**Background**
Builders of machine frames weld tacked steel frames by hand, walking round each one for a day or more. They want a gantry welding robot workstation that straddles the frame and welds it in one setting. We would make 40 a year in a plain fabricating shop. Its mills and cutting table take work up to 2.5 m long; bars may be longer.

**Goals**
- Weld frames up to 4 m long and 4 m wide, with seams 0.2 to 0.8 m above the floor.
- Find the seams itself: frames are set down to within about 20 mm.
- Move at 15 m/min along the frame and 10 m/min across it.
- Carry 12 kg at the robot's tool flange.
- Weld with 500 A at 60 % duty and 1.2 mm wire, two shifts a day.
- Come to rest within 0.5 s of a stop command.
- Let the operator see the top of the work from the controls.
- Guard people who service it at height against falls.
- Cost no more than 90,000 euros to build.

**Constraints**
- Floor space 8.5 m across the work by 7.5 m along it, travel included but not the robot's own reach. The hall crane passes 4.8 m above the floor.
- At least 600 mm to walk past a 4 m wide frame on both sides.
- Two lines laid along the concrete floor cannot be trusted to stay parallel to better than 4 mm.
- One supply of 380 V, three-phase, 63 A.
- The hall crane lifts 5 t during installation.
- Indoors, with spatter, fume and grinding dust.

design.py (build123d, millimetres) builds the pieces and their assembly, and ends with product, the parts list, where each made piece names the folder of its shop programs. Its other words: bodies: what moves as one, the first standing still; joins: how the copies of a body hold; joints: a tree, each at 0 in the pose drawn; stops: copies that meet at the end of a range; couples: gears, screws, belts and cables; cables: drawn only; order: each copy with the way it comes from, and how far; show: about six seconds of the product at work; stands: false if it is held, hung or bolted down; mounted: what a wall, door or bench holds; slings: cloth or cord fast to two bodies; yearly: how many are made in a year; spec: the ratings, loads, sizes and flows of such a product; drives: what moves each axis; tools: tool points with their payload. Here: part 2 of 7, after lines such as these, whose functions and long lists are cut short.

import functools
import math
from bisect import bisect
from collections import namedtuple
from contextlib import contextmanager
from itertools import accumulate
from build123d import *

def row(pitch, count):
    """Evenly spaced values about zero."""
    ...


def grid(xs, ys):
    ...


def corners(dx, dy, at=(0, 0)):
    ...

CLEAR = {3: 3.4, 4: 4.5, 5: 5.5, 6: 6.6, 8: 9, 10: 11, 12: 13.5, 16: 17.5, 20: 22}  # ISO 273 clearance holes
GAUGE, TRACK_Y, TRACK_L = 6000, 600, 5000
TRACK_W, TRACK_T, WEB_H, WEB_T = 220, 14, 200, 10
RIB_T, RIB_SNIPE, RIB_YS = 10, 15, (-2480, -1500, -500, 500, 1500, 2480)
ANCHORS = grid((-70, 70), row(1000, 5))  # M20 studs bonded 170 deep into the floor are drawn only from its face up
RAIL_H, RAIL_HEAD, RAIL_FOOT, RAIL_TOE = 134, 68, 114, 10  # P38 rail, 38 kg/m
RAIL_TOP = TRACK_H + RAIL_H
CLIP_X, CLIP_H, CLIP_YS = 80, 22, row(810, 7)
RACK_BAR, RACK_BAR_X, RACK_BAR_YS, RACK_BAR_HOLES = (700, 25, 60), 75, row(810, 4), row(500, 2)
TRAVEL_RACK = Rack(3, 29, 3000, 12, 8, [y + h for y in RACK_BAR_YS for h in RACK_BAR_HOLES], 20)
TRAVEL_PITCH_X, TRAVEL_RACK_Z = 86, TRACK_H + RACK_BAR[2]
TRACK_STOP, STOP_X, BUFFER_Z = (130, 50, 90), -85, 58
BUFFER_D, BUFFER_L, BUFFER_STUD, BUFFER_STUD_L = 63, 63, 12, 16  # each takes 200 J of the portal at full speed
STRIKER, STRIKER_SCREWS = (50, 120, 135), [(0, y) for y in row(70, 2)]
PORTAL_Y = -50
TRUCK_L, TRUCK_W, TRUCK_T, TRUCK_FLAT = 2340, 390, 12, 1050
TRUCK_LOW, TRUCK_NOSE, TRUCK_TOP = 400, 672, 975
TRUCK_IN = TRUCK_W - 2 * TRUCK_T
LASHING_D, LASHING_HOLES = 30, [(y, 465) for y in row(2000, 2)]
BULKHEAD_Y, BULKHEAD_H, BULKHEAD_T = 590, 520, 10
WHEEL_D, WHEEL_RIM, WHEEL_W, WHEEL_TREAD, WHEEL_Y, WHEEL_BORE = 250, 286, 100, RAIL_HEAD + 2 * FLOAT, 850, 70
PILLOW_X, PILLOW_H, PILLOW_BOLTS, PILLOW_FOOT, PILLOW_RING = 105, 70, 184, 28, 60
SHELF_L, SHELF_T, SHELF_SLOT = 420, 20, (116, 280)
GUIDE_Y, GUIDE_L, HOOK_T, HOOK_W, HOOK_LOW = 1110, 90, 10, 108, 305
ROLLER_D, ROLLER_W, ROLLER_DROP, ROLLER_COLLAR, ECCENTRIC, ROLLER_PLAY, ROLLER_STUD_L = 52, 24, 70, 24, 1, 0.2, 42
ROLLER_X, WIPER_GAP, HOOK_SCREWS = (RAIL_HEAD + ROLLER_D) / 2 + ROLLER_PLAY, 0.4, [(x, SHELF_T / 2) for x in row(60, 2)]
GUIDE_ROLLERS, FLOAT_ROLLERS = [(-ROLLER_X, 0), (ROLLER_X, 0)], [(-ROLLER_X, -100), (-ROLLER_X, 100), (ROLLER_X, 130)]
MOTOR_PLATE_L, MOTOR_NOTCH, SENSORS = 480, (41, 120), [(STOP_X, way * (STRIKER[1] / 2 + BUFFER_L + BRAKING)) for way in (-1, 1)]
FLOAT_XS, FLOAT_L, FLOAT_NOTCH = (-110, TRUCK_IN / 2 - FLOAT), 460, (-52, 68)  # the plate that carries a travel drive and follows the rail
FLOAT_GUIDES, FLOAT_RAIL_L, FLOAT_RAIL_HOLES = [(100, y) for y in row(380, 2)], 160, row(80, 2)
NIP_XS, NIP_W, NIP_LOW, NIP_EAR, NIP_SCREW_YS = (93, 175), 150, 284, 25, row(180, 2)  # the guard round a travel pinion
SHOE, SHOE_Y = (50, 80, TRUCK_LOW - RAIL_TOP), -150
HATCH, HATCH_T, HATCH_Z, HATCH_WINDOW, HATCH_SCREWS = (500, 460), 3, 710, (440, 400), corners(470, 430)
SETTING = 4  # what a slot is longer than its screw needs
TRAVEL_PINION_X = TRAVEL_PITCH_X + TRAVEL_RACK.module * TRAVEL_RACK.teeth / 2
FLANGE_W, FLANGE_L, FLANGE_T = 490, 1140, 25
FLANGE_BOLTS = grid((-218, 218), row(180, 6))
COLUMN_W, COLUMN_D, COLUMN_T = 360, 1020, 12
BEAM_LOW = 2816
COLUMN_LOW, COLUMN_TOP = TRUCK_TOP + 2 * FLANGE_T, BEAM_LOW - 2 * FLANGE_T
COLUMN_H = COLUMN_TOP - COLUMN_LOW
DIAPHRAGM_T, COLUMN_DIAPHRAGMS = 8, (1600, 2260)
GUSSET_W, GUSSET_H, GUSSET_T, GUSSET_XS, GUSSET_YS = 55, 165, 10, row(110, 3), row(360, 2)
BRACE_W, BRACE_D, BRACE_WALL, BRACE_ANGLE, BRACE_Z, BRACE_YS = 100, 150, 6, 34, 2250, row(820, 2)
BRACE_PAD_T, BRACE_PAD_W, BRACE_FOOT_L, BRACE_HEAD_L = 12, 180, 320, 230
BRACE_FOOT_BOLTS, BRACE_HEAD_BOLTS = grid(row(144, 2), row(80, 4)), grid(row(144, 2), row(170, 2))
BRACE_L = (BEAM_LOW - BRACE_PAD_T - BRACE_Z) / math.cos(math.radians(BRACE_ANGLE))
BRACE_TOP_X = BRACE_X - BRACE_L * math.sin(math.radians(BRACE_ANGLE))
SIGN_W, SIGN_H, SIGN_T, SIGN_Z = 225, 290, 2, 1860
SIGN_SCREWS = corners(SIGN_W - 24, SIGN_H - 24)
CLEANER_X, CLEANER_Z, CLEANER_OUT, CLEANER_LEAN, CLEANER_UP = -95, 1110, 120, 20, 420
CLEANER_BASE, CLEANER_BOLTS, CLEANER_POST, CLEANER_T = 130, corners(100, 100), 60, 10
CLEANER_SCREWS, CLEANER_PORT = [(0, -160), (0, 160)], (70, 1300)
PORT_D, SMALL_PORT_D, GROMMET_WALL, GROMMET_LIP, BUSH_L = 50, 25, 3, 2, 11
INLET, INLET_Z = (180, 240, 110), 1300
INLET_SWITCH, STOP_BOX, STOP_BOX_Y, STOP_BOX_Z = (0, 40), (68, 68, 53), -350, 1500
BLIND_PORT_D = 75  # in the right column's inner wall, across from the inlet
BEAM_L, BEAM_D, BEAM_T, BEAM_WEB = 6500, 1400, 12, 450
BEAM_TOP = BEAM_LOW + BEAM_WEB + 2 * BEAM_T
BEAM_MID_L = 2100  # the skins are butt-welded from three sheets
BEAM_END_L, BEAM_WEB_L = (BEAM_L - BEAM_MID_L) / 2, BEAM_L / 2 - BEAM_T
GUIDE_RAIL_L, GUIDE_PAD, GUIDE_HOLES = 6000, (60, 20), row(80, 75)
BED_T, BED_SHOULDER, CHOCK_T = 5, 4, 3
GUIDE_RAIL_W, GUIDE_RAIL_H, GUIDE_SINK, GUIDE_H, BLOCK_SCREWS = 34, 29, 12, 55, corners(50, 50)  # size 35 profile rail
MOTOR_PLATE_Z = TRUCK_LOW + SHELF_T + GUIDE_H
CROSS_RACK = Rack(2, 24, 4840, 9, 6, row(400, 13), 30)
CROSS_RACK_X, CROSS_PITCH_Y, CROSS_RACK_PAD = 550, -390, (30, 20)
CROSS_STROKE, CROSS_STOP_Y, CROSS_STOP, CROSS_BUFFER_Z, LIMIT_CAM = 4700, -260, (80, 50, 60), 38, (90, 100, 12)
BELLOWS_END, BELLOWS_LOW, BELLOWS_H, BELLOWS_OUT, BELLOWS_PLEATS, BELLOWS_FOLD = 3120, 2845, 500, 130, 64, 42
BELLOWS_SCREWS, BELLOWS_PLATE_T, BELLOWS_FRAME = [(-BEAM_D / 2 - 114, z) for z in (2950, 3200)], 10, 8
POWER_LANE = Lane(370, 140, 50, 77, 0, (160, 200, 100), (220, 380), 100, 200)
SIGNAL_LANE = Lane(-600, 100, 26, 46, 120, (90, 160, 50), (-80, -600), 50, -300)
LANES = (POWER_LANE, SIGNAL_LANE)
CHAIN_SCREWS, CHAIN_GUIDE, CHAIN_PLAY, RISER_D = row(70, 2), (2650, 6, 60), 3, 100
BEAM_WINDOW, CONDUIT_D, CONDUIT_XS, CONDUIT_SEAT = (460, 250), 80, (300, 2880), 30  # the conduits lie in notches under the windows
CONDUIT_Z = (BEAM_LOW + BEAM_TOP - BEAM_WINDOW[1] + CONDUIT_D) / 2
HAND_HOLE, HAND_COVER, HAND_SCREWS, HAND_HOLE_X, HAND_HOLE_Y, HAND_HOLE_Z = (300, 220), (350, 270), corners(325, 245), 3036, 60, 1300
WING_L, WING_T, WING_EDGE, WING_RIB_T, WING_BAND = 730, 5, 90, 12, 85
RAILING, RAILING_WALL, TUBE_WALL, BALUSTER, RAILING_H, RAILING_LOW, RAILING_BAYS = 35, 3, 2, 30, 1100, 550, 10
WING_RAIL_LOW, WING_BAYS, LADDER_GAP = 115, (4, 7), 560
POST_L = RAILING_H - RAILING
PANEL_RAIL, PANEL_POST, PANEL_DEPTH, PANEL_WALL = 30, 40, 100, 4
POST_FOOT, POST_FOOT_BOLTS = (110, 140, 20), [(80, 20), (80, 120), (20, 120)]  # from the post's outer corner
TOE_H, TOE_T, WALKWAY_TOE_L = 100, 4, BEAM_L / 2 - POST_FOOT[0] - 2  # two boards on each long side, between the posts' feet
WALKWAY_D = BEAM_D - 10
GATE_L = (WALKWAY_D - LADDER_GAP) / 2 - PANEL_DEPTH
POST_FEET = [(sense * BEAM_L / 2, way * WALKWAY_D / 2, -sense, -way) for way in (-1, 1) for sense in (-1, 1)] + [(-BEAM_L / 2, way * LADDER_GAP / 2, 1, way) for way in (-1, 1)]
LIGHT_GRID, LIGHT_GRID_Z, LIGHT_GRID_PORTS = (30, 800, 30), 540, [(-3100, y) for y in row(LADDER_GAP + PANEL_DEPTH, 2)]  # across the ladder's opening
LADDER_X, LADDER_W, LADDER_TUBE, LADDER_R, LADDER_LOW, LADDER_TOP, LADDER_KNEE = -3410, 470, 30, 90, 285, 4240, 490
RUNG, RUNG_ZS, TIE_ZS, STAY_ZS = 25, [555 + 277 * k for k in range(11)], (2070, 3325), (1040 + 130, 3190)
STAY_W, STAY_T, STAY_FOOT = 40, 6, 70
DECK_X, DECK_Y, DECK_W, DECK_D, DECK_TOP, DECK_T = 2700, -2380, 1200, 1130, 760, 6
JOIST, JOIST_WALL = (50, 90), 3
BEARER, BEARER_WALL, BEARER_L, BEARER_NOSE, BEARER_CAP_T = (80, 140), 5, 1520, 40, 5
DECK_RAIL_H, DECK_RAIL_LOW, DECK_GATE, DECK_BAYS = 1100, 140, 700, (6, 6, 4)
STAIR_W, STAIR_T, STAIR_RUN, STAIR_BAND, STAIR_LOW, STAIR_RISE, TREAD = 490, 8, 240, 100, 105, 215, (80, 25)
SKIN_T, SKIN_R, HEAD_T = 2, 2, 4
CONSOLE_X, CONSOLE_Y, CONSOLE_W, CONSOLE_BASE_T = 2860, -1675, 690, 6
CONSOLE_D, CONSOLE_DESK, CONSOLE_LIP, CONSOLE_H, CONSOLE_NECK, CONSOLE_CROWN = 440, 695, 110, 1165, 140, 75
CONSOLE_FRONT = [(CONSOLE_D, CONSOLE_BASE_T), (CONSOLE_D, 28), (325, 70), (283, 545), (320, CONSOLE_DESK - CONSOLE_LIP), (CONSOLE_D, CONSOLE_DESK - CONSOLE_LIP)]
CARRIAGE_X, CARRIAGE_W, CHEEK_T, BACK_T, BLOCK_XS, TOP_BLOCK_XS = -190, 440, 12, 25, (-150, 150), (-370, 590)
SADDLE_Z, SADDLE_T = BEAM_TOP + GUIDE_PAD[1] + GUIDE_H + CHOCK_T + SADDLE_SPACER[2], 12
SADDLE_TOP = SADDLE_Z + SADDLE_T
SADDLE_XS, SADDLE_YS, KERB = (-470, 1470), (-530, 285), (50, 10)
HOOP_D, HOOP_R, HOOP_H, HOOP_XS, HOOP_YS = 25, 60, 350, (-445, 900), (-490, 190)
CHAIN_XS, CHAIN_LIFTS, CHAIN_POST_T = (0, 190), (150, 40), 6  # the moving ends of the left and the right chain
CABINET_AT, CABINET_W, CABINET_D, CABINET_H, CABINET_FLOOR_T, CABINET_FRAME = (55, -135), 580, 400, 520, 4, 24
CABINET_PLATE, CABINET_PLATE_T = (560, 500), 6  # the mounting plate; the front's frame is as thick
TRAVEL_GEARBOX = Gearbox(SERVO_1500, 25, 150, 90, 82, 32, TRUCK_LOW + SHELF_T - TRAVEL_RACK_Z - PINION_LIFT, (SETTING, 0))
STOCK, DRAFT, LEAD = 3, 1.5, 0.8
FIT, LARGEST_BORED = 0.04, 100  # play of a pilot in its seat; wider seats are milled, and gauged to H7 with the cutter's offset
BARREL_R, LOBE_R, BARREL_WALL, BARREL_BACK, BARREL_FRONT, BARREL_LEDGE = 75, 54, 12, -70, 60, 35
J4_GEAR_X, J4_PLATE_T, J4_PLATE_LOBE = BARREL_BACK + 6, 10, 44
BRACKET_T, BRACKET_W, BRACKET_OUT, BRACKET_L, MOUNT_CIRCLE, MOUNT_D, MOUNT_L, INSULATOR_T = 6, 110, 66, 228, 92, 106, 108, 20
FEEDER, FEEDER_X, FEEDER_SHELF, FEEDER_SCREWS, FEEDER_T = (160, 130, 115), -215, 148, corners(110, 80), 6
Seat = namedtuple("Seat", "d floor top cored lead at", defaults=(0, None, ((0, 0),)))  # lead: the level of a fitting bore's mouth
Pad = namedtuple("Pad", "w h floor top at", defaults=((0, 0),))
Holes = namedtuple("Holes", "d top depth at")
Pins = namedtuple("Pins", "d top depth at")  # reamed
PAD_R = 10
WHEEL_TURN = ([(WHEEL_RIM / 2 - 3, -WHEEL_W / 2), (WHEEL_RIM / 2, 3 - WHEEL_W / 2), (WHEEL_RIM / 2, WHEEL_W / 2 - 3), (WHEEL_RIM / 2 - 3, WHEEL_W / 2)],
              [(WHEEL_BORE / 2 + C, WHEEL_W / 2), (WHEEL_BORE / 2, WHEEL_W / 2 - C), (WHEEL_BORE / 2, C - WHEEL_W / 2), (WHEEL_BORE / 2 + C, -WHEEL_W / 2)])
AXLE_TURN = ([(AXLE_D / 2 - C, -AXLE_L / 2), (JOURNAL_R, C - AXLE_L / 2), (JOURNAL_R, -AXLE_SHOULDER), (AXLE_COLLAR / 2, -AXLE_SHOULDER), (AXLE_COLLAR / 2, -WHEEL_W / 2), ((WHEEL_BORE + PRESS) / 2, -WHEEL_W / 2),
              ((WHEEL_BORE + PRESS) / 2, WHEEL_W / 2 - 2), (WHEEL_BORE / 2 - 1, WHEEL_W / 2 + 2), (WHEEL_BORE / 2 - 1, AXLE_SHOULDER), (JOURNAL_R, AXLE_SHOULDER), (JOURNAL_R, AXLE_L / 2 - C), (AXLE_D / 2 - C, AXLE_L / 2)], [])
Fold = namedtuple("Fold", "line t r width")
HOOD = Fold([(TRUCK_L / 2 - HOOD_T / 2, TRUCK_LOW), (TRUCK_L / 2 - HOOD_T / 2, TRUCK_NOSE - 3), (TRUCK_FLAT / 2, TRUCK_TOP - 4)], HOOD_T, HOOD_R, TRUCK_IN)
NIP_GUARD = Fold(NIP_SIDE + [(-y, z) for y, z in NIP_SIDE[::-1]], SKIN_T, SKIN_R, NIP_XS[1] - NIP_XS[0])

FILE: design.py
CHAIN_POST = Fold([(-70, CHAIN_POST_T / 2), (-25, CHAIN_POST_T / 2), (-25, CHAIN_LIFTS[1] - CHAIN_POST_T / 2), (25, CHAIN_LIFTS[1] - CHAIN_POST_T / 2)], CHAIN_POST_T, 8, SIGNAL_LANE.w)
CHAIN_BRACKET = Fold([(SADDLE_YS[1] + CHAIN_POST_T / 2, -SADDLE_T), (SADDLE_YS[1] + CHAIN_POST_T / 2, CHAIN_LIFTS[0] - CHAIN_POST_T / 2), (POWER_LANE.y + POWER_LANE.w / 2, CHAIN_LIFTS[0] - CHAIN_POST_T / 2)], CHAIN_POST_T, 8, 100)
CABINET_X = (CABINET_W - SKIN_T) / 2
CABINET_SHELL = Fold([(CABINET_X, CABINET_PLATE_T), (CABINET_X, CABINET_D - SKIN_T / 2), (-CABINET_X, CABINET_D - SKIN_T / 2), (-CABINET_X, CABINET_PLATE_T)], SKIN_T, SKIN_R, CABINET_H - CABINET_FLOOR_T - SKIN_T)
CONSOLE_IN = CONSOLE_W - 2 * SKIN_T
CONSOLE_KNEE = Fold([(x - 2, z + 2 * (k > 3)) for k, (x, z) in enumerate(CONSOLE_FRONT[:-1])] + [(CONSOLE_D - 3, CONSOLE_FRONT[-1][1] + 2)], SKIN_T, SKIN_R, CONSOLE_IN)
CONSOLE_TOP = Fold([(CONSOLE_D - 1, CONSOLE_DESK - CONSOLE_LIP), (CONSOLE_D - 1, CONSOLE_DESK - 1), (CONSOLE_NECK, CONSOLE_DESK - 1)], SKIN_T, SKIN_R, CONSOLE_IN)
CONSOLE_BACK = Fold([(1, CONSOLE_BASE_T), (1, CONSOLE_H - 1), (CONSOLE_CROWN - HEAD_T - 1, CONSOLE_H - 1)], SKIN_T, SKIN_R, CONSOLE_IN)
HEAD_L, HEAD_LEAN = math.hypot(CONSOLE_H - CONSOLE_DESK, CONSOLE_NECK - CONSOLE_CROWN), math.degrees(math.atan2(CONSOLE_NECK - CONSOLE_CROWN, CONSOLE_H - CONSOLE_DESK))
TORCH_BRACKET = Fold([(BRACKET_W / 2, BRACKET_T / 2), (-BRACKET_OUT, BRACKET_T / 2), (-BRACKET_OUT, BRACKET_L)], BRACKET_T, 9, BRACKET_W)
FEEDER_FACE = BARREL_BACK - J4_PLATE_T
FEEDER_BRACKET = Fold([(FEEDER_FACE - FEEDER_T / 2, 36), (FEEDER_FACE - FEEDER_T / 2, FEEDER_SHELF + FEEDER_T / 2), (FEEDER_X - FEEDER[0] / 2, FEEDER_SHELF + FEEDER_T / 2)], FEEDER_T, 8, FEEDER[1])
# Sawn hollow sections: width, height, wall, length, and the tilt of each cut
BRACE_TUBE = (BRACE_W, BRACE_D, BRACE_WALL, BRACE_L, BRACE_ANGLE - 90, BRACE_ANGLE)
CLEANER_TUBE = (CLEANER_POST, CLEANER_POST, 4, CLEANER_OUT)
BEARER_TUBE = (*BEARER, BEARER_WALL, BEARER_L, 0, BEARER_NOSE)
JOIST_TUBE = (*JOIST, JOIST_WALL, DECK_W)
EDGE_TUBE = (*JOIST, JOIST_WALL, (DECK_D - 3 * JOIST[0]) / 2)
TREAD_TUBE = (*TREAD, TUBE_WALL, STAIR_W - 2 * STAIR_T)
STAIR_HEAD_TUBE = (TREAD[0], JOIST[1], JOIST_WALL, STAIR_W - 2 * STAIR_T)
# Bent tubes and cable chains: middle lines
LADDER_KICK = 2 * LADDER_R - LADDER_TUBE - 5
STILE_LINE = [(0, LADDER_LOW), (0, LADDER_TOP), (-2 * LADDER_R, LADDER_TOP), (-2 * LADDER_R, TIE_ZS[1])]  # butt-welded to the hand rail
HAND_RAIL_LINE = [(0, 0), (0, TIE_ZS[1] - LADDER_KNEE), (-LADDER_KICK, TIE_ZS[1] - LADDER_LOW - 15)]
HOOP_LINE = [(HOOP_YS[0], 0), (HOOP_YS[0], HOOP_H), (HOOP_YS[1], HOOP_H), (HOOP_YS[1], 0)]
Chain = namedtuple("Chain", "line radius lane")  # each bends at 7.5 diameters of its thickest cable or more
POWER_R, SIGNAL_R = 140, 45
POWER_LOW, POWER_HIGH = BEAM_TOP + POWER_LANE.h / 2, SADDLE_TOP + CHAIN_LIFTS[0] + POWER_LANE.h / 2
SIGNAL_LOW, SIGNAL_HIGH = BEAM_TOP + SIGNAL_LANE.h / 2, SADDLE_TOP + CHAIN_LIFTS[1] + SIGNAL_LANE.h / 2
LEFT_CHAIN = Chain([(POWER_LANE.fixed + 20, POWER_LOW), (-1465, POWER_LOW), (-1465, POWER_LOW + 2 * POWER_R + 20), (-600, POWER_HIGH), (CARRIAGE_X + CHAIN_XS[0] + 20, POWER_HIGH)], POWER_R, POWER_LANE)
RIGHT_CHAIN = Chain([(SIGNAL_LANE.fixed - 20, SIGNAL_LOW), (1450, SIGNAL_LOW), (1450, SIGNAL_LOW + 2 * SIGNAL_R + 4), (820, SIGNAL_LOW + 2 * SIGNAL_R + 4), (150, SIGNAL_HIGH), (CARRIAGE_X + CHAIN_XS[1] - 20, SIGNAL_HIGH)], SIGNAL_R, SIGNAL_LANE)

UP = (Align.CENTER, Align.CENTER, Align.MIN)
DOWN = (Align.CENTER, Align.CENTER, Align.MAX)
FRONT, SIDE, FLIP = Rot(90, 0, 0), Plane.YZ.location, Rot(180, 0, 0)  # a plate stood up facing -y, stood up facing +x, turned over
UPRIGHT = Plane((0, 0, 0), x_dir=(0, 0, 1), z_dir=(0, 1, 0))  # rows that run along z


# ---- Flowing bodies
def section(x, y0, y1, z0, z1, n, mid, slope, side):
    """The outline across X at x: y0 to y1 wide at height mid, z0 to z1 high. n: 2 an ellipse, 3 full, 6 nearly square; (above, below) if they differ. Both halves lean in from mid by slope, the draft."""
    y, half, edges = (y0 + y1) / 2, (y1 - y0) / 2, []
    for high, power in zip((z1 - mid, z0 - mid), n if isinstance(n, tuple) else (n, n)):
        if abs(high) < 1e-6:
            edges.append(Edge.make_line((x, y1, mid), (x, y0, mid)))
            continue
        lean = min(slope * abs(high), 0.6 * half)
        turns = [k * math.pi / 400 for k in range(401)]
        rise = [abs(math.sin(t)) ** (2 / power) if 0 < k < 400 else 0 for k, t in enumerate(turns)]
        fine = [Vector(x, y + (half - lean * r) * math.copysign(abs(math.cos(t)) ** (2 / power), math.cos(t)), mid + high * r) for t, r in zip(turns, rise)]
        run = [0, *accumulate((b - a).length for a, b in zip(fine, fine[1:]))]
        spots = [(bisect(run, s := run[-1] * k / 12) - 1, s) for k in range(1, 12)]
        points = [fine[0], *(fine[i] + (fine[i + 1] - fine[i]) * ((s - run[i]) / (run[i + 1] - run[i])) for i, s in spots), fine[-1]]
        ways = [Vector(0, -lean, way * high).normalized() * (run[-1] / 12) for way in (1, -1)]
        edges.append(Edge.make_spline(points, ways, parameters=list(range(13)), scale=False))
    return Wire([edges[side < 0], Edge.make_line((x, y0, mid), (x, y1, mid))] if side else edges)


def rounded(s, depth, how):
    """Rows that close the end s over depth: a "dome", a barrel about "y" or "z" (which narrows at its tip, for draft), or "flat" with an edge of that radius."""
    x, y0, y1, z0, z1, n, mid = s
    y, out = (y0 + y1) / 2, []
    for f in (0.12, 0.2, 0.3, 0.4, 0.5, 0.6, 0.7, 0.8, 0.87, 0.93, 0.97, 0.99, 1):
        fy, fz = {"dome": (f, f), "y": (1, f), "z": (f, 1 - (1 - f) ** 4 * 1.3), "flat": (1, 1)}[how]
        edge = abs(depth) * (1 - f) * (how == "flat")
        out.append((x + depth * (1 - math.sqrt(1 - f * f)), y + (y0 - y) * fy + edge, y + (y1 - y) * fy - edge, mid + (z0 - mid) * fz + edge, mid + (z1 - mid) * fz - edge, n, mid))
    return out


def even(rows):
    """Rows at even steps, on curves that pass through the given ones and never overshoot them: a loft through uneven sections bulges."""
    flat = [(*r[:5], *(r[5] if isinstance(r[5], tuple) else (r[5], r[5])), r[6]) for r in rows]
    steps = [math.hypot(b[0] - a[0], max(abs(v - u) for u, v in zip(a[1:5], b[1:5]))) for a, b in zip(flat, flat[1:])]
    rates = [[(v - u) / h for u, v in zip(a, b)] for a, b, h in zip(flat, flat[1:], steps)]
    slopes = [rates[0], *([2 * p * q / (p + q) if p * q > 0 else 0 for p, q in zip(a, b)] for a, b in zip(rates, rates[1:])), rates[-1]]
    out, count = [], min(max(round(sum(steps) / 15), 20), 40)
    for i in range(count):
        s, k = i * sum(steps) / (count - 1), 0
        while k < len(steps) - 1 and s > steps[k]:
            s, k = s - steps[k], k + 1
        t, h = s / steps[k], steps[k]
        r = [(1 + 2 * t) * (1 - t) ** 2 * a + t * (1 - t) ** 2 * h * p + t * t * (3 - 2 * t) * b + t * t * (t - 1) * h * q for a, b, p, q in zip(flat[k], flat[k + 1], slopes[k], slopes[k + 1])]
        out.append((*r[:5], (r[5], r[6]), r[7]))
    return out


def laid(rows, wall, start, end, past):
    rows = [(*r[:5], r[5] if len(r) > 5 else 2.5, r[6] if len(r) > 6 else (r[3] + r[4]) / 2) for r in rows]
    if wall:
        slope = lambda k, i: (rows[min(k + 1, len(rows) - 1)][i] - rows[max(k - 1, 0)][i]) / (rows[min(k + 1, len(rows) - 1)][0] - rows[max(k - 1, 0)][0])
        rows = [(r[0], *(r[i] + wall * math.hypot(1, slope(k, i)) * (1 if i % 2 else -1) for i in range(1, 5)), *r[5:]) for k, r in enumerate(rows)]
    for way, how in ((1, start), (-1, end)):
        first, rest = (rows[0], rows[1:]) if way > 0 else (rows[-1], rows[-2::-1])
        first = (first[0] + way * (wall if how else -past * bool(wall)), *first[1:])
        rows = ((rounded(first, way * max(how[0] - wall, 1), how[1]) if how else [first]) + rest)[::way]
    return even(rows)


def body(rows, wall=0.0, start=None, end=None, side=0, past=1.0, draft=1.5, at=Plane.XY):
    """A smooth solid along X through rows (x, y0, y1, z0, z1, n, mid); n and mid may be left off; mid = z0 (a flat bottom) is for solid bodies with square or dome ends only.
    start, end: (depth, "dome", "y", "z" or "flat") closes that end inside the first or last x, round or with an edge radius, and the next row lies further in than depth; None cuts it square and leaves it open.
    With wall: the room inside, which runs past an open end. side: 1 or -1 gives only what lies above or below mid; a room then reaches 1 past it, so that a half shell is the one less the other. at: where X, Y and Z lie."""
    rows = [(*r[:6], r[6] - side * bool(wall)) for r in laid(rows, wall, start, end, past)]
    near = [(rows[max(k - 1, 0)], rows[min(k + 1, len(rows) - 1)]) for k in range(len(rows))]
    steep = [min(math.hypot(1, max(abs(b[1] - a[1]), abs(b[2] - a[2])) / (b[0] - a[0])), 4) for a, b in near]
    return Solid.make_loft([at * section(*r, math.tan(math.radians(draft)) * s, side) for r, s in zip(rows, steep)])


# ---- Features that many pieces share
def rect(w, h, at=(0, 0)):
    return [(at[0] + x * w / 2, at[1] + y * h / 2) for x, y in ((-1, -1), (1, -1), (1, 1), (-1, 1))]


def drill(d, points, depth, on=Location()):
    """Holes that go down from the plane "on" into the piece being built; a hole of a thread's size is tapped."""
    with Locations(*[on * Pos(x, y) for x, y in points]):
        Cylinder(d / 2, depth, align=DOWN, mode=Mode.SUBTRACT)


def block(size, at=(0, 0, 0), mode=Mode.ADD):
    with Locations(at):
        Box(*size, align=UP, mode=mode)


def boss(d, length, at=(0, 0, 0), mode=Mode.ADD):
    with Locations(at):
        Cylinder(d / 2, length, align=UP, mode=mode)


def plate(outline, t, holes=(), windows=(), radius=0):
    """A flat piece on z = 0. holes: (diameter, points); windows: (width, height, corner radius, middle)."""
    with BuildPart() as part:
        with BuildSketch() as flat:
            add(Face(Wire.make_polygon(outline)))
            if radius:
                fillet(flat.vertices(), radius)
            for w, h, r, middle in windows:
                with Locations(middle):
                    RectangleRounded(w, h, r, mode=Mode.SUBTRACT)
        extrude(amount=t, dir=(0, 0, 1))
        for d, points in holes:
            drill(d, points, t, Pos(0, 0, t))
    return part.part


def tube(w, h, wall, length, start=0, end=0):
    """A hollow section along z from 0 to length; start and end tilt the cuts about x."""
    with BuildPart() as part:
        with BuildSketch(Plane.XY.offset(-h)):
            RectangleRounded(w, h, 1.5 * wall)
            RectangleRounded(w - 2 * wall, h - 2 * wall, 0.5 * wall, mode=Mode.SUBTRACT)
        extrude(amount=length + 2 * h)
        split(bisect_by=Plane(Rot(start, 0, 0)), keep=Keep.TOP)
        split(bisect_by=Plane(Pos(0, 0, length) * Rot(end, 0, 0)), keep=Keep.BOTTOM)
    return part.part


def slots(d, more, points):
    """Windows for screws of that size, longer by more along x and y."""
    return [(CLEAR[d] + more[0], CLEAR[d] + more[1], CLEAR[d] / 2 - 0.25, point) for point in points]


def bends(line, radius):
    """For each corner of a line: where its arc starts and ends, the arc's centre, and the angle turned (left is positive)."""
    points, out = [Vector(p) for p in line], []
    for a, b, c in zip(points, points[1:], points[2:]):
        into, on = (b - a).normalized(), (c - b).normalized()
        turn = math.atan2(into.cross(on).Z, into.dot(on))
        back = radius * math.tan(abs(turn) / 2)
        out.append((b - into * back, b + on * back, b - into * back + Vector(-into.Y, into.X) * math.copysign(radius, turn), math.degrees(turn)))
    return out


def bent_line(line, radius, shift=0):
    """The edges of a line with rounded corners, moved to its left by shift."""
    def left(a, b):
        return (Vector(b) - Vector(a)).normalized().rotate(Axis.Z, 90) * shift

    edges, here = [], Vector(line[0]) + left(*line[:2])
    for k, (start, end, centre, turn) in enumerate(bends(line, radius)):
        start, end = start + left(*line[k:k + 2]), end + left(*line[k + 1:k + 3])
        if (start - here).length > 1e-4:
            edges.append(Edge.make_line(here, start))
        edges.append(Edge.make_three_point_arc(start, centre + (start - centre).rotate(Axis.Z, turn / 2), end))
        here = end
    return edges + [Edge.make_line(here, Vector(line[-1]) + left(*line[-2:]))]


def band(line, radius, width):
    """A strip of even width along a line with rounded corners."""
    one, other = bent_line(line, radius, width / 2), bent_line(line, radius, -width / 2)
    return Face(Wire([*one, *other, Edge.make_line(one[0] @ 0, other[0] @ 0), Edge.make_line(one[-1] @ 1, other[-1] @ 1)]))


def folded(fold, holes=()):
    """Sheet folded along z. holes: (diameter, points, the plane they are drilled from)."""
    with BuildPart() as part:
        extrude(band(fold.line, fold.r + fold.t / 2, fold.t), amount=fold.width / 2, both=True)
        for d, points, on in holes:
            drill(d, points, fold.t, on)
    return part.part


def turned(profile, corner=0):
    """A half section (radius, z) revolved about z, its corners rounded."""
    with BuildPart() as part:
        with BuildSketch(Plane.XZ) as half:
            Polygon(*profile, align=None)
            if corner:
                fillet([v for v in half.vertices() if v.X > 0.1], corner)
        revolve(axis=Axis.Z)
    return part.part


def lathe_piece(turn):
    outside, inside = turn
    return turned(outside + (inside or [(0, outside[-1][1]), (0, outside[0][1])]))


def machine(sides):
    """Takes the seats, pads and holes of each side out of the piece being built."""
    for plane, cuts in sides.values():
        for cut in cuts:
            if isinstance(cut, (Holes, Pins)):
                drill(cut.d, cut.at, cut.depth, plane.location * Pos(0, 0, cut.top))
            elif isinstance(cut, Seat):
                r, mouth = cut.d / 2, cut.lead
                wall = [(r, cut.top)] if mouth is None else [(r, mouth - LEAD), (r + LEAD + 0.2, mouth + 0.2), (r, mouth + 0.2), (r, max(cut.top, mouth + 1))]
                cutter = turned([(0, cut.floor), (r, cut.floor), *wall, (0, wall[-1][1])])
                add([plane.location * Pos(x, y) * cutter for x, y in cut.at], mode=Mode.SUBTRACT)
            elif isinstance(cut, Pad):
                add(plane.location * Pos(*cut.at, cut.floor) * plate(rect(cut.w, cut.h), cut.top - cut.floor, radius=PAD_R), mode=Mode.SUBTRACT)
            else:
                add(plane.location * turned([(cut.d / 2, cut.floor), (cut.outer / 2, cut.floor), (cut.outer / 2, cut.top), (cut.d / 2, cut.top)]), mode=Mode.SUBTRACT)


def spigot(d):
    """What slides into a seat of that size."""
    return d - FIT


def keyway(shaft):
    """DIN 6885: the key's width, and how far its groove reaches from the axis."""
    width, deep = next((w, t) for most, w, t in ((10, 3, 1.4), (17, 5, 2.3), (22, 6, 2.8), (30, 8, 3.3), (38, 10, 3.3)) if shaft <= most)
    return width, shaft / 2 + deep


def keyed_bore(shaft, low, length):
    width, reach = keyway(shaft)
    boss(shaft, length, (0, 0, low), Mode.SUBTRACT)
    block((reach, width, length), (reach / 2, 0, low), Mode.SUBTRACT)


def keyed_shaft(shaft, low, length, key, tight):
    width, reach = keyway(shaft)
    r = (shaft + tight) / 2
    add(turned([(0, low), (r - 0.5, low), (r, low + 0.5), (r, low + length), (0, low + length)]))
    block((reach - 0.3, width - 0.02, key), ((reach - 0.3) / 2, 0, low + 1))


def gear_outline(module, teeth, backlash):
    """Involute teeth of 20 degrees, one of them on +x."""
    pitch = module * teeth / 2
    base, root, tip = pitch * math.cos(math.radians(20)), pitch - 1.25 * module, pitch + module

    def involute(r):
        return math.tan(a := math.acos(min(base / r, 1))) - a

    def point(r, k, way):
        a = 2 * math.pi * k / teeth + way * ((math.pi * module - 2 * backlash) / (4 * pitch) + involute(pitch) - involute(r))
        return r * math.cos(a), r * math.sin(a)

    edges = []
    for k in range(teeth):
        edges += [Edge.make_three_point_arc(*(point(r, k, -1) for r in (root, pitch, tip))), Edge.make_line(point(tip, k, -1), point(tip, k, 1)),
                  Edge.make_three_point_arc(*(point(r, k, 1) for r in (tip, pitch, root))), Edge.make_line(point(root, k, 1), point(root, k + 1, -1))]
    return Face(Wire(edges))


# ---- Tracks
def make_track_foot():
    return plate(rect(TRACK_W, TRACK_L), TRACK_T, [(CLEAR[20], ANCHORS)])


def make_track_web():
    return plate(rect(TRACK_L, WEB_H), WEB_T)


def make_track_top():
    return plate(rect(TRACK_W, TRACK_L), TRACK_T, [(12, grid((-CLIP_X, CLIP_X), CLIP_YS))])


def make_track_rib():
    inner, outer, high = WEB_T / 2, TRACK_W / 2, WEB_H / 2
    return plate([(inner + RIB_SNIPE, -high), (outer, -high), (outer, high), (inner + RIB_SNIPE, high), (inner, high - RIB_SNIPE), (inner, RIB_SNIPE - high)], RIB_T)


def rack_screw_y(rack):
    return rack.module - rack.size + rack.inset


def make_rack_bar():
    length, width, height = RACK_BAR
    with BuildPart() as bar:
        Box(length, width, height, align=UP)
        drill(TRAVEL_RACK.screw, [(x, TRAVEL_PITCH_X + rack_screw_y(TRAVEL_RACK) - RACK_BAR_X) for x in RACK_BAR_HOLES], 18, Pos(0, 0, height))
    return bar.part


def stop_block(size, height):
    """Stands on z = 0; its face, x = 0, takes a buffer at that height."""
    with BuildPart() as stop:
        block(size, (size[0] / 2, 0, 0))
        drill(BUFFER_STUD, [(height, 0)], BUFFER_STUD_L + 4, Rot(0, -90, 0))
    return stop.part


def make_track_stop():
    return stop_block(TRACK_STOP, BUFFER_Z)


def make_crane_rail():
    half = [(RAIL_FOOT / 2, 0), (RAIL_FOOT / 2, RAIL_TOE), (40, RAIL_TOE), (12, 22), (7, 32), (7, 86), (12, 96), (RAIL_HEAD / 2, 104), (RAIL_HEAD / 2, RAIL_H - 6), (RAIL_HEAD / 2 - 6, RAIL_H)]
    return plate(half + [(-x, z) for x, z in half[::-1]], TRACK_L)


def make_rail_clip():
    """Its slot lets the rail be lined up."""
    heel = RAIL_FOOT / 2 - CLIP_X
    with BuildPart() as clip:
        add(Pos(0, 30, 0) * FRONT * plate([(heel, 0), (27, 0), (27, 14), (20, CLIP_H), (heel - 8, CLIP_H), (heel - 14, 16), (heel - 14, RAIL_TOE), (heel, RAIL_TOE)], 60))
        with BuildSketch():
            SlotOverall(CLEAR[12] + SETTING, CLEAR[12])
        extrude(amount=CLIP_H, mode=Mode.SUBTRACT)
    return clip.part


def make_rack(rack):
    """Along x, its pitch line on y = 0, a tooth at x = 0."""
    m, pitch, slope = rack.module, math.pi * rack.module, math.tan(math.radians(20))
    tip, root = pitch / 4 - 0.03 * m - m * slope, pitch / 4 - 0.03 * m + 1.25 * m * slope
    count = int((rack.length / 2 - root) / pitch)
    teeth = [(k * pitch + x, y) for k in range(count, -count - 1, -1) for x, y in ((root, -1.25 * m), (tip, m), (-tip, m), (-root, -1.25 * m))]
    points = [(x, rack_screw_y(rack)) for x in rack.holes]
    with BuildPart() as bar:
        add(plate(rect(rack.length, rack.size, (0, m - rack.size / 2)), rack.size, [(CLEAR[rack.screw], points)]))
        drill(1.5 * rack.screw + 2, points, rack.screw + 1, Pos(0, 0, rack.size))
        gaps = Wire.make_polygon([(rack.length, 2 * m), (rack.length, -1.25 * m), *teeth, (-rack.length, -1.25 * m), (-rack.length, 2 * m)])
        add(Solid.extrude(Face(gaps), (0, 0, rack.size)), mode=Mode.SUBTRACT)
    return bar.part


def make_pinion(rack, gearbox):
    with BuildPart() as pinion:
        extrude(gear_outline(rack.module, rack.teeth, 0.06 * rack.module), amount=rack.size, dir=(0, 0, 1))
        boss(gearbox.shaft + 18, rack.size + 15)
        keyed_bore(gearbox.shaft, 0, rack.size + 15)
    return pinion.part


def make_buffer():
    return turned([*screw_shank(BUFFER_STUD, BUFFER_STUD_L), (BUFFER_D / 2, 0), (BUFFER_D / 2, BUFFER_L - 6), (BUFFER_D / 2 - 6, BUFFER_L), (0, BUFFER_L)])


# ---- End trucks
def truck_side(holes=(), windows=()):
    half = [(TRUCK_L / 2, TRUCK_LOW), (TRUCK_L / 2, TRUCK_NOSE), (TRUCK_FLAT / 2, TRUCK_TOP)]
    return plate(half + [(-y, z) for y, z in half[::-1]], TRUCK_T, [(LASHING_D, LASHING_HOLES), *holes], windows)


def make_truck_inner_side():
    return truck_side()


def make_truck_outer_side():
    """The travel drive is set and changed through its window."""
    return truck_side([(6, [(y, HATCH_Z + z) for y, z in HATCH_SCREWS])], [(*HATCH_WINDOW, 40, (0, HATCH_Z))])


def make_truck_hatch():
    return plate(rect(*HATCH), HATCH_T, [(CLEAR[6], HATCH_SCREWS)], radius=10)


def make_truck_hood():
    return folded(HOOD)


def make_truck_bulkhead():
    return plate(rect(TRUCK_IN, BULKHEAD_H), BULKHEAD_T, windows=[(TRUCK_IN - 160, BULKHEAD_H - 220, 50, (0, 0))])


def make_truck_flange():
    return plate(rect(FLANGE_W, FLANGE_L), FLANGE_T, [(CLEAR[20], FLANGE_BOLTS)], [(TRUCK_IN, 700, 10, (0, 0))], 10)


def make_wheel_shelf():
    return plate(rect(TRUCK_IN, SHELF_L), SHELF_T, [(16, corners(2 * PILLOW_X, PILLOW_BOLTS))], [(*SHELF_SLOT, 15, (0, 0))])


def collar_holes(rollers):
    return ROLLER_COLLAR, [(x, y + ECCENTRIC) for x, y in rollers]


def make_guide_plate():
    with BuildPart() as guide:
        add(plate(rect(TRUCK_IN, GUIDE_L), SHELF_T, [collar_holes(GUIDE_ROLLERS)]))
        drill(10, HOOK_SCREWS, 19, Pos(0, -GUIDE_L / 2, 0) * FRONT)
    return guide.part


def make_rail_hook(play):
    """Scrapes the rail's head, and reaches under it so that the truck can't lift. Its gap is set in its slots; play: its room beside the head."""
    half = [(HOOK_W / 2, TRUCK_LOW + SHELF_T + 10), (HOOK_W / 2, HOOK_LOW), (22, HOOK_LOW), (22, RAIL_TOP - 38), (RAIL_HEAD / 2 + play, RAIL_TOP - 32), (RAIL_HEAD / 2 + play, RAIL_TOP + WIPER_GAP)]
    return plate(half + [(-x, z) for x, z in half[::-1]], HOOK_T, windows=slots(10, (0, SETTING), [(x, TRUCK_LOW + z) for x, z in HOOK_SCREWS]))


def gearbox_screws(gearbox, at=(0, 0)):
    return corners(gearbox.servo.frame - 40, gearbox.servo.frame + 50, at)


def make_motor_plate():
    """The float plate hangs under it on two short guides, and the drive stands in its notch."""
    half = [(-TRUCK_IN / 2, MOTOR_PLATE_L / 2), (TRUCK_IN / 2, MOTOR_PLATE_L / 2), (TRUCK_IN / 2, MOTOR_NOTCH[1]), MOTOR_NOTCH]
    return plate(half + [(x, -y) for x, y in half[::-1]], SHELF_T, [(8, [(x + u, y) for x, y in FLOAT_GUIDES for u in FLOAT_RAIL_HOLES]), (PORT_D, SENSORS), (CLEAR[16], [(STOP_X, y) for _, y in STRIKER_SCREWS])])


def make_float_plate():
    """Its own three rollers keep it true to the rail, and so the pinion in mesh, wherever the truck lies."""
    axis, (inner, outer) = (TRAVEL_PINION_X, 0), FLOAT_XS
    half = [FLOAT_NOTCH, (inner, FLOAT_NOTCH[1]), (inner, FLOAT_L / 2), (outer, FLOAT_L / 2)]
    return plate(half + [(x, -y) for x, y in half[::-1]], SHELF_T, [
        (TRAVEL_GEARBOX.nose + SETTING + 1, [axis]), (10, gearbox_screws(TRAVEL_GEARBOX, axis)), (18, SENSORS), collar_holes(FLOAT_ROLLERS), (CLEAR[8], [(x + u, y + v) for x, y in FLOAT_GUIDES for u, v in BLOCK_SCREWS]),
        (6, [(x, SHOE_Y) for _, x in foot_screws(SHOE, (0, 0))] + [(sum(NIP_XS) / 2, y) for y in NIP_SCREW_YS])])


def make_pinion_guard():
    return folded(NIP_GUARD, [(CLEAR[6], [(y, 0) for y in NIP_SCREW_YS], Pos(0, TRUCK_LOW, 0) * Rot(-90, 0, 0))])


def make_pinion_guard_face():
    return plate(rect(NIP_W + SKIN_T, TRUCK_LOW - NIP_LOW - 4, (0, (TRUCK_LOW + NIP_LOW - 4) / 2)), SKIN_T)


def make_striker_spacer():
    return plate(rect(*STRIKER[:2]), MOTOR_PLATE_Z - TRUCK_LOW, [(CLEAR[16], STRIKER_SCREWS)])


def make_truck_striker():
    with BuildPart() as striker:
        Box(*STRIKER, align=DOWN)
        drill(16, STRIKER_SCREWS, 30)
    return striker.part


def make_wheel():
    with BuildPart() as wheel:
        add(lathe_piece(WHEEL_TURN))
        add(turned(rect(WHEEL_RIM - WHEEL_D, WHEEL_TREAD, (WHEEL_RIM / 2, 0))), mode=Mode.SUBTRACT)
    return wheel.part


def make_axle():
    return lathe_piece(AXLE_TURN)


def make_pillow_block():
    """About its bore, along z; its foot lies on y = PILLOW_H."""
    with BuildPart() as housing:
        Cylinder(66, 52)
        with Locations((0, PILLOW_H - PILLOW_FOOT / 2, 0)):
            Box(PILLOW_BOLTS + 56, PILLOW_FOOT, 68)
        Cylinder(38.05, 70, mode=Mode.SUBTRACT)
        drill(19, [(x, 0) for x in row(PILLOW_BOLTS, 2)], PILLOW_FOOT, Pos(0, PILLOW_H - PILLOW_FOOT, 0) * FRONT)
    return housing.part


def make_ring(bore, outside, low, width):
    return turned([(bore / 2, low + 0.4), (bore / 2 + 0.4, low), (outside / 2 - 0.4, low), (outside / 2, low + 0.4), (outside / 2, low + width - 0.4), (outside / 2 - 0.4, low + width), (bore / 2 + 0.4, low + width), (bore / 2, low + width - 0.4)])

def make_roller_stud():
    """Its eccentric collar lies in a plate whose underside is z = 0: the stud is turned to set the roller, and locked by its nut."""
    low = -ROLLER_DROP
    with BuildPart() as stud:
        add(turned([(0, ROLLER_STUD_L), (10, ROLLER_STUD_L), (10, 0), (16, 0), (16, low + ROLLER_W + 0.2), (12, low + ROLLER_W + 0.2), (12, low - 0.2), (16, low - 0.2), (16, low - 2), (0, low - 2)]))
        boss(ROLLER_COLLAR - FIT, SHELF_T - 1, (0, ECCENTRIC, 0))
        with BuildSketch(Plane.XY.offset(low - 2)):
            RegularPolygon(4, 6, major_radius=False)
        extrude(amount=8, mode=Mode.SUBTRACT)
    return stud.part


def make_limit_sensor(length):
    return turned([(0, -length), (9, -length), (9, 0), (12, 0), (12, 4), (8, 4), (8, 30), (0, 30)])


# ---- Columns and knee braces; walls stand with their lower edge on y = 0
def column_wall(width, holes=(), windows=()):
    return plate(rect(width, COLUMN_H, (0, COLUMN_H / 2)), COLUMN_T, holes, windows)


def stop_box_holes():
    at = (STOP_BOX_Y, STOP_BOX_Z - COLUMN_LOW)
    return (4, foot_screws(STOP_BOX, at)), (SMALL_PORT_D, [at])


def make_column_flange():
    return plate(rect(FLANGE_W, FLANGE_L), FLANGE_T, [(CLEAR[20], FLANGE_BOLTS)], [(COLUMN_W - 80, COLUMN_D - 80, 40, (0, 0))], 10)


def make_column_inner_wall(holes=()):
    return column_wall(COLUMN_D, [(12, [(y + u, BRACE_Z - COLUMN_LOW + v) for y in BRACE_YS for u, v in BRACE_FOOT_BOLTS]), *holes])


def make_column_port_wall():
    return make_column_inner_wall([(BLIND_PORT_D, [(0, INLET_Z - COLUMN_LOW)])])


def make_blanking_plug():
    r = BLIND_PORT_D / 2
    return turned([(r - GROMMET_WALL, -BUSH_L), (r - 0.5, -BUSH_L), (r + 0.2, 2 - BUSH_L), (r + 0.2, 0), (r + 2, 0), (r + 2, GROMMET_LIP), (0, GROMMET_LIP), (0, 0), (r - GROMMET_WALL, 0)])


def make_column_outer_wall():
    at = (0, INLET_Z - COLUMN_LOW)
    return column_wall(COLUMN_D, [(6, foot_screws(INLET, at)), (RISER_D, [at]), *stop_box_holes()])


def make_mains_inlet():
    with BuildPart() as inlet:
        add(eared_case(INLET, 6, 8))
        boss(70, 50, Pos(-50, -INLET[1] / 2, INLET[2] / 2) * FRONT)
        for x in (35, 65):  # gas and air couplings
            boss(20, 25, Pos(x, -INLET[1] / 2, INLET[2] / 2) * FRONT)
        drill(22, [INLET_SWITCH], 40, Pos(0, 0, INLET[2]))
    return inlet.part


def make_stop_box():
    with BuildPart() as box:
        add(eared_case(STOP_BOX, 4, 6))
        drill(22, [(0, 0)], STOP_BOX[2], Pos(0, 0, STOP_BOX[2]))
    return box.part


STAY_BOLT_Y = (LADDER_W + LADDER_TUBE) / 2 + STAY_FOOT - 22


def make_column_ladder_wall():
    return column_wall(COLUMN_D, [(10, [(PORTAL_Y + y, STAY_ZS[0] - COLUMN_LOW) for y in (-STAY_BOLT_Y, STAY_BOLT_Y)]), *stop_box_holes()])


def make_column_face():
    return column_wall(COLUMN_W - 2 * COLUMN_T)


def make_column_back():
    z = HAND_HOLE_Z - COLUMN_LOW
    return column_wall(COLUMN_W - 2 * COLUMN_T, [(6, [(x, z + y) for y, x in HAND_SCREWS])], [(*HAND_HOLE[::-1], 30, (0, z))])


def make_column_cleaner_face():
    return column_wall(COLUMN_W - 2 * COLUMN_T, [(10, [(CLEANER_X + x, CLEANER_Z - COLUMN_LOW + z) for x, z in CLEANER_BOLTS]), (4, [(x, SIGN_Z - COLUMN_LOW + z) for x, z in SIGN_SCREWS]),
                                                 (SMALL_PORT_D, [(CLEANER_PORT[0], CLEANER_PORT[1] - COLUMN_LOW)])])


def make_column_diaphragm():
    return plate(rect(COLUMN_W - 2 * COLUMN_T, COLUMN_D - 2 * COLUMN_T), DIAPHRAGM_T, windows=[(COLUMN_W - 160, COLUMN_D - 300, 50, (0, 0))])


def make_gusset():
    return plate([(0, 0), (0, -GUSSET_H), (10, -GUSSET_H), (GUSSET_W, -15), (GUSSET_W, 0)], GUSSET_T)


def make_brace():
    return tube(*BRACE_TUBE)


def make_brace_foot():
    return plate(rect(BRACE_PAD_W, BRACE_FOOT_L), BRACE_PAD_T, [(CLEAR[12], BRACE_FOOT_BOLTS)], radius=5)


def make_brace_head():
    return plate(rect(BRACE_PAD_W, BRACE_HEAD_L), BRACE_PAD_T, [(CLEAR[12], BRACE_HEAD_BOLTS)], radius=5)


def make_notice_plate():
    return plate(rect(SIGN_W, SIGN_H), SIGN_T, [(CLEAR[4], SIGN_SCREWS)], radius=5)


def make_cleaner_base():
    return plate(rect(CLEANER_BASE, CLEANER_BASE), CLEANER_T, [(CLEAR[10], CLEANER_BOLTS)], radius=8)


def make_cleaner_post():
    return tube(*CLEANER_TUBE)


def make_cleaner_arm():
    length = CLEANER_UP + 220
    return plate(rect(CLEANER_POST + 10, length, (0, length / 2 - 40)), CLEANER_T, [(8, [(x, CLEANER_UP + y) for x, y in CLEANER_SCREWS])], radius=8)


def make_torch_cleaner():
    """Reamer motor, nozzle clamp, wire cutter, spray bottle and chip tray."""
    with BuildPart() as unit:
        add(plate(rect(60, 350), 6, [(CLEAR[8], CLEANER_SCREWS)]))
        block((150, 270, 110), (10, 0, 6))
        block((60, 70, 70), (110, 70, 30))
        add(Pos(60, -135, 30) * plate([(20, 60), (20, 0), (60, -50), (125, -10), (125, 60)], 80))
        boss(56, 120, Pos(-90, -110, 70) * Rot(-90, 0, 0))
        boss(44, 50, Pos(10, 135, 80) * Rot(-90, 0, 0))
        boss(22, 40, Pos(10, 145, 80) * Rot(-90, 0, 0), Mode.SUBTRACT)
        block((70, 60, 14), (10, 80, 116))
    return unit.part


# ---- Beam and walkway
def make_beam_floor():
    return plate(rect(BEAM_MID_L, BEAM_D), BEAM_T)


def make_beam_end_floor():
    x = (GAUGE - BEAM_MID_L - BEAM_END_L) / 2
    return plate(rect(BEAM_END_L, BEAM_D), BEAM_T, [(12, [(x + BRACE_TOP_X + v, PORTAL_Y + y + u) for y in BRACE_YS for u, v in BRACE_HEAD_BOLTS]), (RISER_D, [(x, lane.conduit) for lane in LANES])])


def hand_hole(at):
    """The screws and the window of a hand hole."""
    return [(at[0] + x, at[1] + y) for x, y in HAND_SCREWS], (*HAND_HOLE, 30, at)


def box_screws(lane):
    return [(lane.box_at[0] + x, lane.box_at[1]) for _, x in foot_screws(lane.box, (0, 0))]


def post_bolts(feet):
    return [(x + u * along, y + v * across) for x, y, u, v in feet for along, across in POST_FOOT_BOLTS]


def make_beam_deck():
    cover, window = hand_hole((0, HAND_HOLE_Y))
    ends = [(lane.fixed, lane.y + y) for lane in LANES for y in CHAIN_SCREWS]
    return plate(rect(BEAM_MID_L, BEAM_D), BEAM_T, [(6, cover + ends + [p for lane in LANES for p in box_screws(lane)]), *((lane.hole, [lane.box_at]) for lane in LANES)], [window])


def end_deck(way, holes=()):
    """Lies where it does on the beam."""
    cover, window = hand_hole((way * HAND_HOLE_X, HAND_HOLE_Y))
    return plate(rect(BEAM_END_L, BEAM_D, (way * (BEAM_MID_L + BEAM_END_L) / 2, 0)), BEAM_T, [(6, cover), (12, post_bolts(foot for foot in POST_FEET if foot[0] * way > 0)), *holes], [window])


def make_beam_end_deck():
    return end_deck(1)


def make_beam_ladder_deck():
    return end_deck(-1, [(SMALL_PORT_D, LIGHT_GRID_PORTS)])


def make_hand_hole_cover():
    return plate(rect(*HAND_COVER), HATCH_T, [(CLEAR[6], HAND_SCREWS)], radius=10)


def round_tube(d, wall, length):
    with BuildPart() as pipe:
        boss(d, length)
        boss(d - 2 * wall, length, mode=Mode.SUBTRACT)
    return pipe.part


def make_beam_conduit():
    """Lies in the diaphragms' windows, from the middle hand hole to the one over a column."""
    return round_tube(CONDUIT_D, TUBE_WALL, CONDUIT_XS[1] - CONDUIT_XS[0])


def make_chain_guide():
    with BuildPart() as guide:
        block(CHAIN_GUIDE)
    return guide.part


def make_beam_web():
    return plate(rect(BEAM_WEB_L, BEAM_WEB), BEAM_T)


def make_beam_end():
    return plate(rect(BEAM_D, BEAM_WEB), BEAM_T)


def make_beam_ladder_end():
    return plate(rect(BEAM_D, BEAM_WEB), BEAM_T, [(10, [(y, STAY_ZS[1] - (BEAM_LOW + BEAM_TOP) / 2) for y in (-STAY_BOLT_Y, STAY_BOLT_Y)])])


def make_beam_diaphragm():
    notches = [(lane.conduit, CONDUIT_Z - (BEAM_LOW + BEAM_TOP) / 2) for lane in LANES]
    return plate(rect(BEAM_D - 2 * BEAM_T, BEAM_WEB), DIAPHRAGM_T, [(CONDUIT_D, notches)], [(*BEAM_WINDOW, 80, (x, CONDUIT_SEAT)) for x in row(640, 2)])


def make_beam_pad():
    return plate(rect(FLANGE_W, FLANGE_L), FLANGE_T, [(20, FLANGE_BOLTS)], [(COLUMN_W - 80, COLUMN_D - 80, 40, (0, 0))], 10)


def make_guide_pad():
    return plate(rect(GUIDE_RAIL_L, GUIDE_PAD[0]), GUIDE_PAD[1] - BED_T, [(8, [(x, 0) for x in GUIDE_HOLES])])


def make_guide_bed():
    width = (GUIDE_PAD[0] - GUIDE_RAIL_W) / 2
    with BuildPart() as bed:
        add(plate(rect(GUIDE_RAIL_L, GUIDE_PAD[0]), BED_T, [(CLEAR[8], [(x, 0) for x in GUIDE_HOLES])]))
        block((GUIDE_RAIL_L, width, BED_SHOULDER), (0, (width - GUIDE_PAD[0]) / 2, BED_T))
    return bed.part


def make_block_chock():
    """Resin poured between a top block and the saddle's spacer once the front blocks are screwed tight, so that the third rail strains nothing."""
    return plate(rect(80, 70), CHOCK_T, [(CLEAR[8], BLOCK_SCREWS)])


def make_rack_pad():
    return plate(rect(CROSS_RACK.length, CROSS_RACK_PAD[0]), CROSS_RACK_PAD[1] - BED_T, [(CROSS_RACK.screw, [(x, 0) for x in CROSS_RACK.holes])])


def make_rack_bed():
    return plate(rect(CROSS_RACK.length, CROSS_RACK_PAD[0]), BED_T, [(CLEAR[CROSS_RACK.screw], [(x, 0) for x in CROSS_RACK.holes])])


def make_cross_stop():
    return stop_block(CROSS_STOP, CROSS_BUFFER_Z)


def make_limit_cam():
    length, height, t = LIMIT_CAM
    return plate(rect(length, height, (0, height / 2)), t)


def guide_section(length, play=0):
    w, waist, h = GUIDE_RAIL_W / 2 + play, 12.5 + play, GUIDE_RAIL_H + play
    half = [(w, -play), (w, 13), (waist, 17), (waist, 20), (w, 23), (w, h)]
    return Pos(-length / 2, 0, 0) * SIDE * plate(half + [(-y, z) for y, z in half[::-1]], length)


def make_guide_rail(length, holes):
    with BuildPart() as rail:
        add(guide_section(length))
        drill(CLEAR[8], [(x, 0) for x in holes], GUIDE_RAIL_H, Pos(0, 0, GUIDE_RAIL_H))
        drill(14, [(x, 0) for x in holes], GUIDE_SINK, Pos(0, 0, GUIDE_RAIL_H))
    return rail.part


def make_guide_block():
    with BuildPart() as runner:
        block((80, 70, GUIDE_H - 7.5), (0, 0, 7.5))
        block((112, 68, GUIDE_H - 10), (0, 0, 7.5))
        add(guide_section(120, 0.1), mode=Mode.SUBTRACT)
        drill(8, BLOCK_SCREWS, 12, Pos(0, 0, GUIDE_H))
    return runner.part


def make_bellows_plate():
    return plate(rect(BELLOWS_OUT, BEAM_WEB, (-(BEAM_D + BELLOWS_OUT) / 2, (BEAM_LOW + BEAM_TOP) / 2)), BELLOWS_PLATE_T, [(CLEAR[6], BELLOWS_SCREWS)])


BELLOWS_FRONT, BELLOWS_BACK = -BEAM_D / 2 - BELLOWS_OUT, -BEAM_D / 2 - 4


def make_bellows(length):
    """A pleated channel along x from 0, open toward the beam."""
    # the stiffeners that ride on the rails inside its pleats are left out
    folds = 2 * BELLOWS_PLEATS
    pleats = [(length * k / folds, BELLOWS_FRONT + BELLOWS_FOLD * (k % 2)) for k in range(folds + 1)]
    with BuildPart() as bellows:
        add(Pos(0, 0, BELLOWS_LOW) * plate([(0, BELLOWS_BACK), *pleats, (length, BELLOWS_BACK)], BELLOWS_H))
        add(Pos(0, 3, BELLOWS_LOW + 1.5) * plate([(0, BELLOWS_BACK), *pleats, (length, BELLOWS_BACK)], BELLOWS_H - 3), mode=Mode.SUBTRACT)
    return bellows.part


def make_bellows_frame():
    low, high = BELLOWS_LOW, BELLOWS_LOW + BELLOWS_H
    outline = [(BELLOWS_BACK, low), (BELLOWS_BACK, low + 10), (BELLOWS_FRONT + 45, low + 10), (BELLOWS_FRONT + 45, high - 10), (BELLOWS_BACK, high - 10), (BELLOWS_BACK, high), (BELLOWS_FRONT, high), (BELLOWS_FRONT, low)]
    return plate(outline, BELLOWS_FRAME, [(6, BELLOWS_SCREWS)])


def make_cable_chain(line, radius, lane):
    """Two side bands along the line, with the cross bars and pivot recesses of the links, and a bolting plate at each end."""
    path = Wire(bent_line(line, radius))
    links = int(path.length // lane.pitch)
    places = [Pos(path @ u) * Rot(0, 0, math.degrees(math.atan2((path % u).Y, (path % u).X))) for u in (k / links for k in range(1, links))]
    with BuildPart() as chain:
        extrude([Pos(0, 0, z) * band(line, radius, lane.h) for z in (-lane.w / 2, lane.w / 2 - 8)], amount=8, dir=(0, 0, 1))
        with Locations(*[place * Pos(0, y) for place in places for y in row(lane.h - 7, 2)]):
            Box(18, 4, lane.w - 8)
        with Locations(*[place * Pos(0, 0, z) for place in places for z in row(lane.w, 2)]):
            Cylinder(7, 2, mode=Mode.SUBTRACT)
        for (x, z), (beyond, _) in (line[:2], line[:-3:-1]):
            end = Pos(x + math.copysign(20, beyond - x), z - lane.h / 2, 0) * Rot(-90, 0, 0)
            add(end * plate(rect(36, lane.w - 8), 4, [(CLEAR[6], [(0, y) for y in CHAIN_SCREWS])]))
    return chain.part


def make_wing_bracket():
    depth = BEAM_TOP - WING_T - BEAM_LOW - 25
    slope = (depth - WING_EDGE) / WING_L
    low = depth - WING_BAND * math.hypot(1, slope) - 30 * slope
    with BuildPart() as bracket:
        add(plate([(0, 0), (0, -depth), (WING_L, -WING_EDGE), (WING_L, 0)], WING_RIB_T))
        add(plate([(30, -WING_BAND), (30, -low), (30 + (low - WING_BAND) / slope, -WING_BAND)], WING_RIB_T, radius=6), mode=Mode.SUBTRACT)
    return bracket.part


WING_EDGE_L = (BEAM_D - 3 * WING_RIB_T) / 2


def make_wing_edge():
    return plate(rect(WING_EDGE_L, WING_EDGE), WING_RIB_T)


def make_wing_deck():
    return plate(rect(WING_L, BEAM_D), WING_T)


def make_toe_board(length):
    return plate(rect(length, TOE_H), TOE_T)


def make_toe_board_end():
    """Carries a toe board on over a post's foot."""
    return plate(rect(POST_FOOT[0] - PANEL_POST, TOE_H - POST_FOOT[2]), TOE_T)


def make_gate_toe_board():
    """Stands on the feet of two posts and reaches down between them."""
    half, low = (GATE_L - PANEL_DEPTH) / 2, POST_FOOT[2]
    tongue = half - (POST_FOOT[1] - PANEL_DEPTH) - 2
    return plate([(-half, low), (-tongue, low), (-tongue, 2), (tongue, 2), (tongue, low), (half, low), (half, TOE_H), (-half, TOE_H)], TOE_T)


def railing(length, size=RAILING):
    return size, size, RAILING_WALL if size == RAILING else TUBE_WALL, length


RAILINGS = {
    "post": (PANEL_POST, PANEL_DEPTH, PANEL_WALL, RAILING_H - PANEL_RAIL - POST_FOOT[2]), "top": (PANEL_DEPTH, PANEL_RAIL, PANEL_WALL, BEAM_L / 2), "low": (PANEL_DEPTH, PANEL_RAIL, PANEL_WALL, BEAM_L / 2 - PANEL_POST),
    "baluster": railing(RAILING_H - RAILING_LOW - 2 * PANEL_RAIL, BALUSTER), "gate top": (PANEL_POST, PANEL_RAIL, RAILING_WALL, GATE_L), "gate low": (PANEL_POST, PANEL_RAIL, RAILING_WALL, GATE_L - PANEL_DEPTH), "wing post": railing(POST_L),
    "wing top": railing(WING_L - 10), "wing low": railing(WING_L - 10 - 2 * RAILING), "wing end": railing(WALKWAY_D - 2 * RAILING), "wing baluster": railing(POST_L - WING_RAIL_LOW - RAILING, BALUSTER),
    "deck post": railing(DECK_RAIL_H), "deck side": railing(DECK_D - 2 * RAILING), "deck back": railing(DECK_W - 2 * RAILING), "deck front": railing(DECK_GATE - 2 * RAILING), "deck baluster": railing(DECK_RAIL_H - DECK_RAIL_LOW - 2 * RAILING, BALUSTER),
    "rung": railing(LADDER_W - LADDER_TUBE, RUNG), "tie": railing(2 * LADDER_R - LADDER_TUBE, RUNG),
}


def make_walkway_post():
    return tube(*RAILINGS["post"])


def make_gate_post():
    with BuildPart() as post:
        add(tube(*RAILINGS["post"]))
        drill(4, foot_screws(LIGHT_GRID, (0, LIGHT_GRID_Z)), PANEL_WALL, Pos(PANEL_POST / 2, 0, 0) * SIDE)
    return post.part


def make_post_foot():
    w, d, t = POST_FOOT
    return plate(rect(w, d, (w / 2, d / 2)), t, [(CLEAR[12], POST_FOOT_BOLTS)], radius=4)


def make_wing_post():
    return tube(*RAILINGS["wing post"])


def make_walkway_top_rail():
    return tube(*RAILINGS["top"])


def make_walkway_low_rail():
    return tube(*RAILINGS["low"])


def make_walkway_baluster():
    return tube(*RAILINGS["baluster"])


def make_gate_top_rail():
    return tube(*RAILINGS["gate top"])


def make_gate_low_rail():
    return tube(*RAILINGS["gate low"])


def make_wing_top_rail():
    return tube(*RAILINGS["wing top"])


def make_wing_low_rail():
    return tube(*RAILINGS["wing low"])


def make_wing_end_rail():
    return tube(*RAILINGS["wing end"])


def make_wing_baluster():
    return tube(*RAILINGS["wing baluster"])


def make_ladder_rung():
    return tube(*RAILINGS["rung"])


def make_ladder_tie():
    return tube(*RAILINGS["tie"])
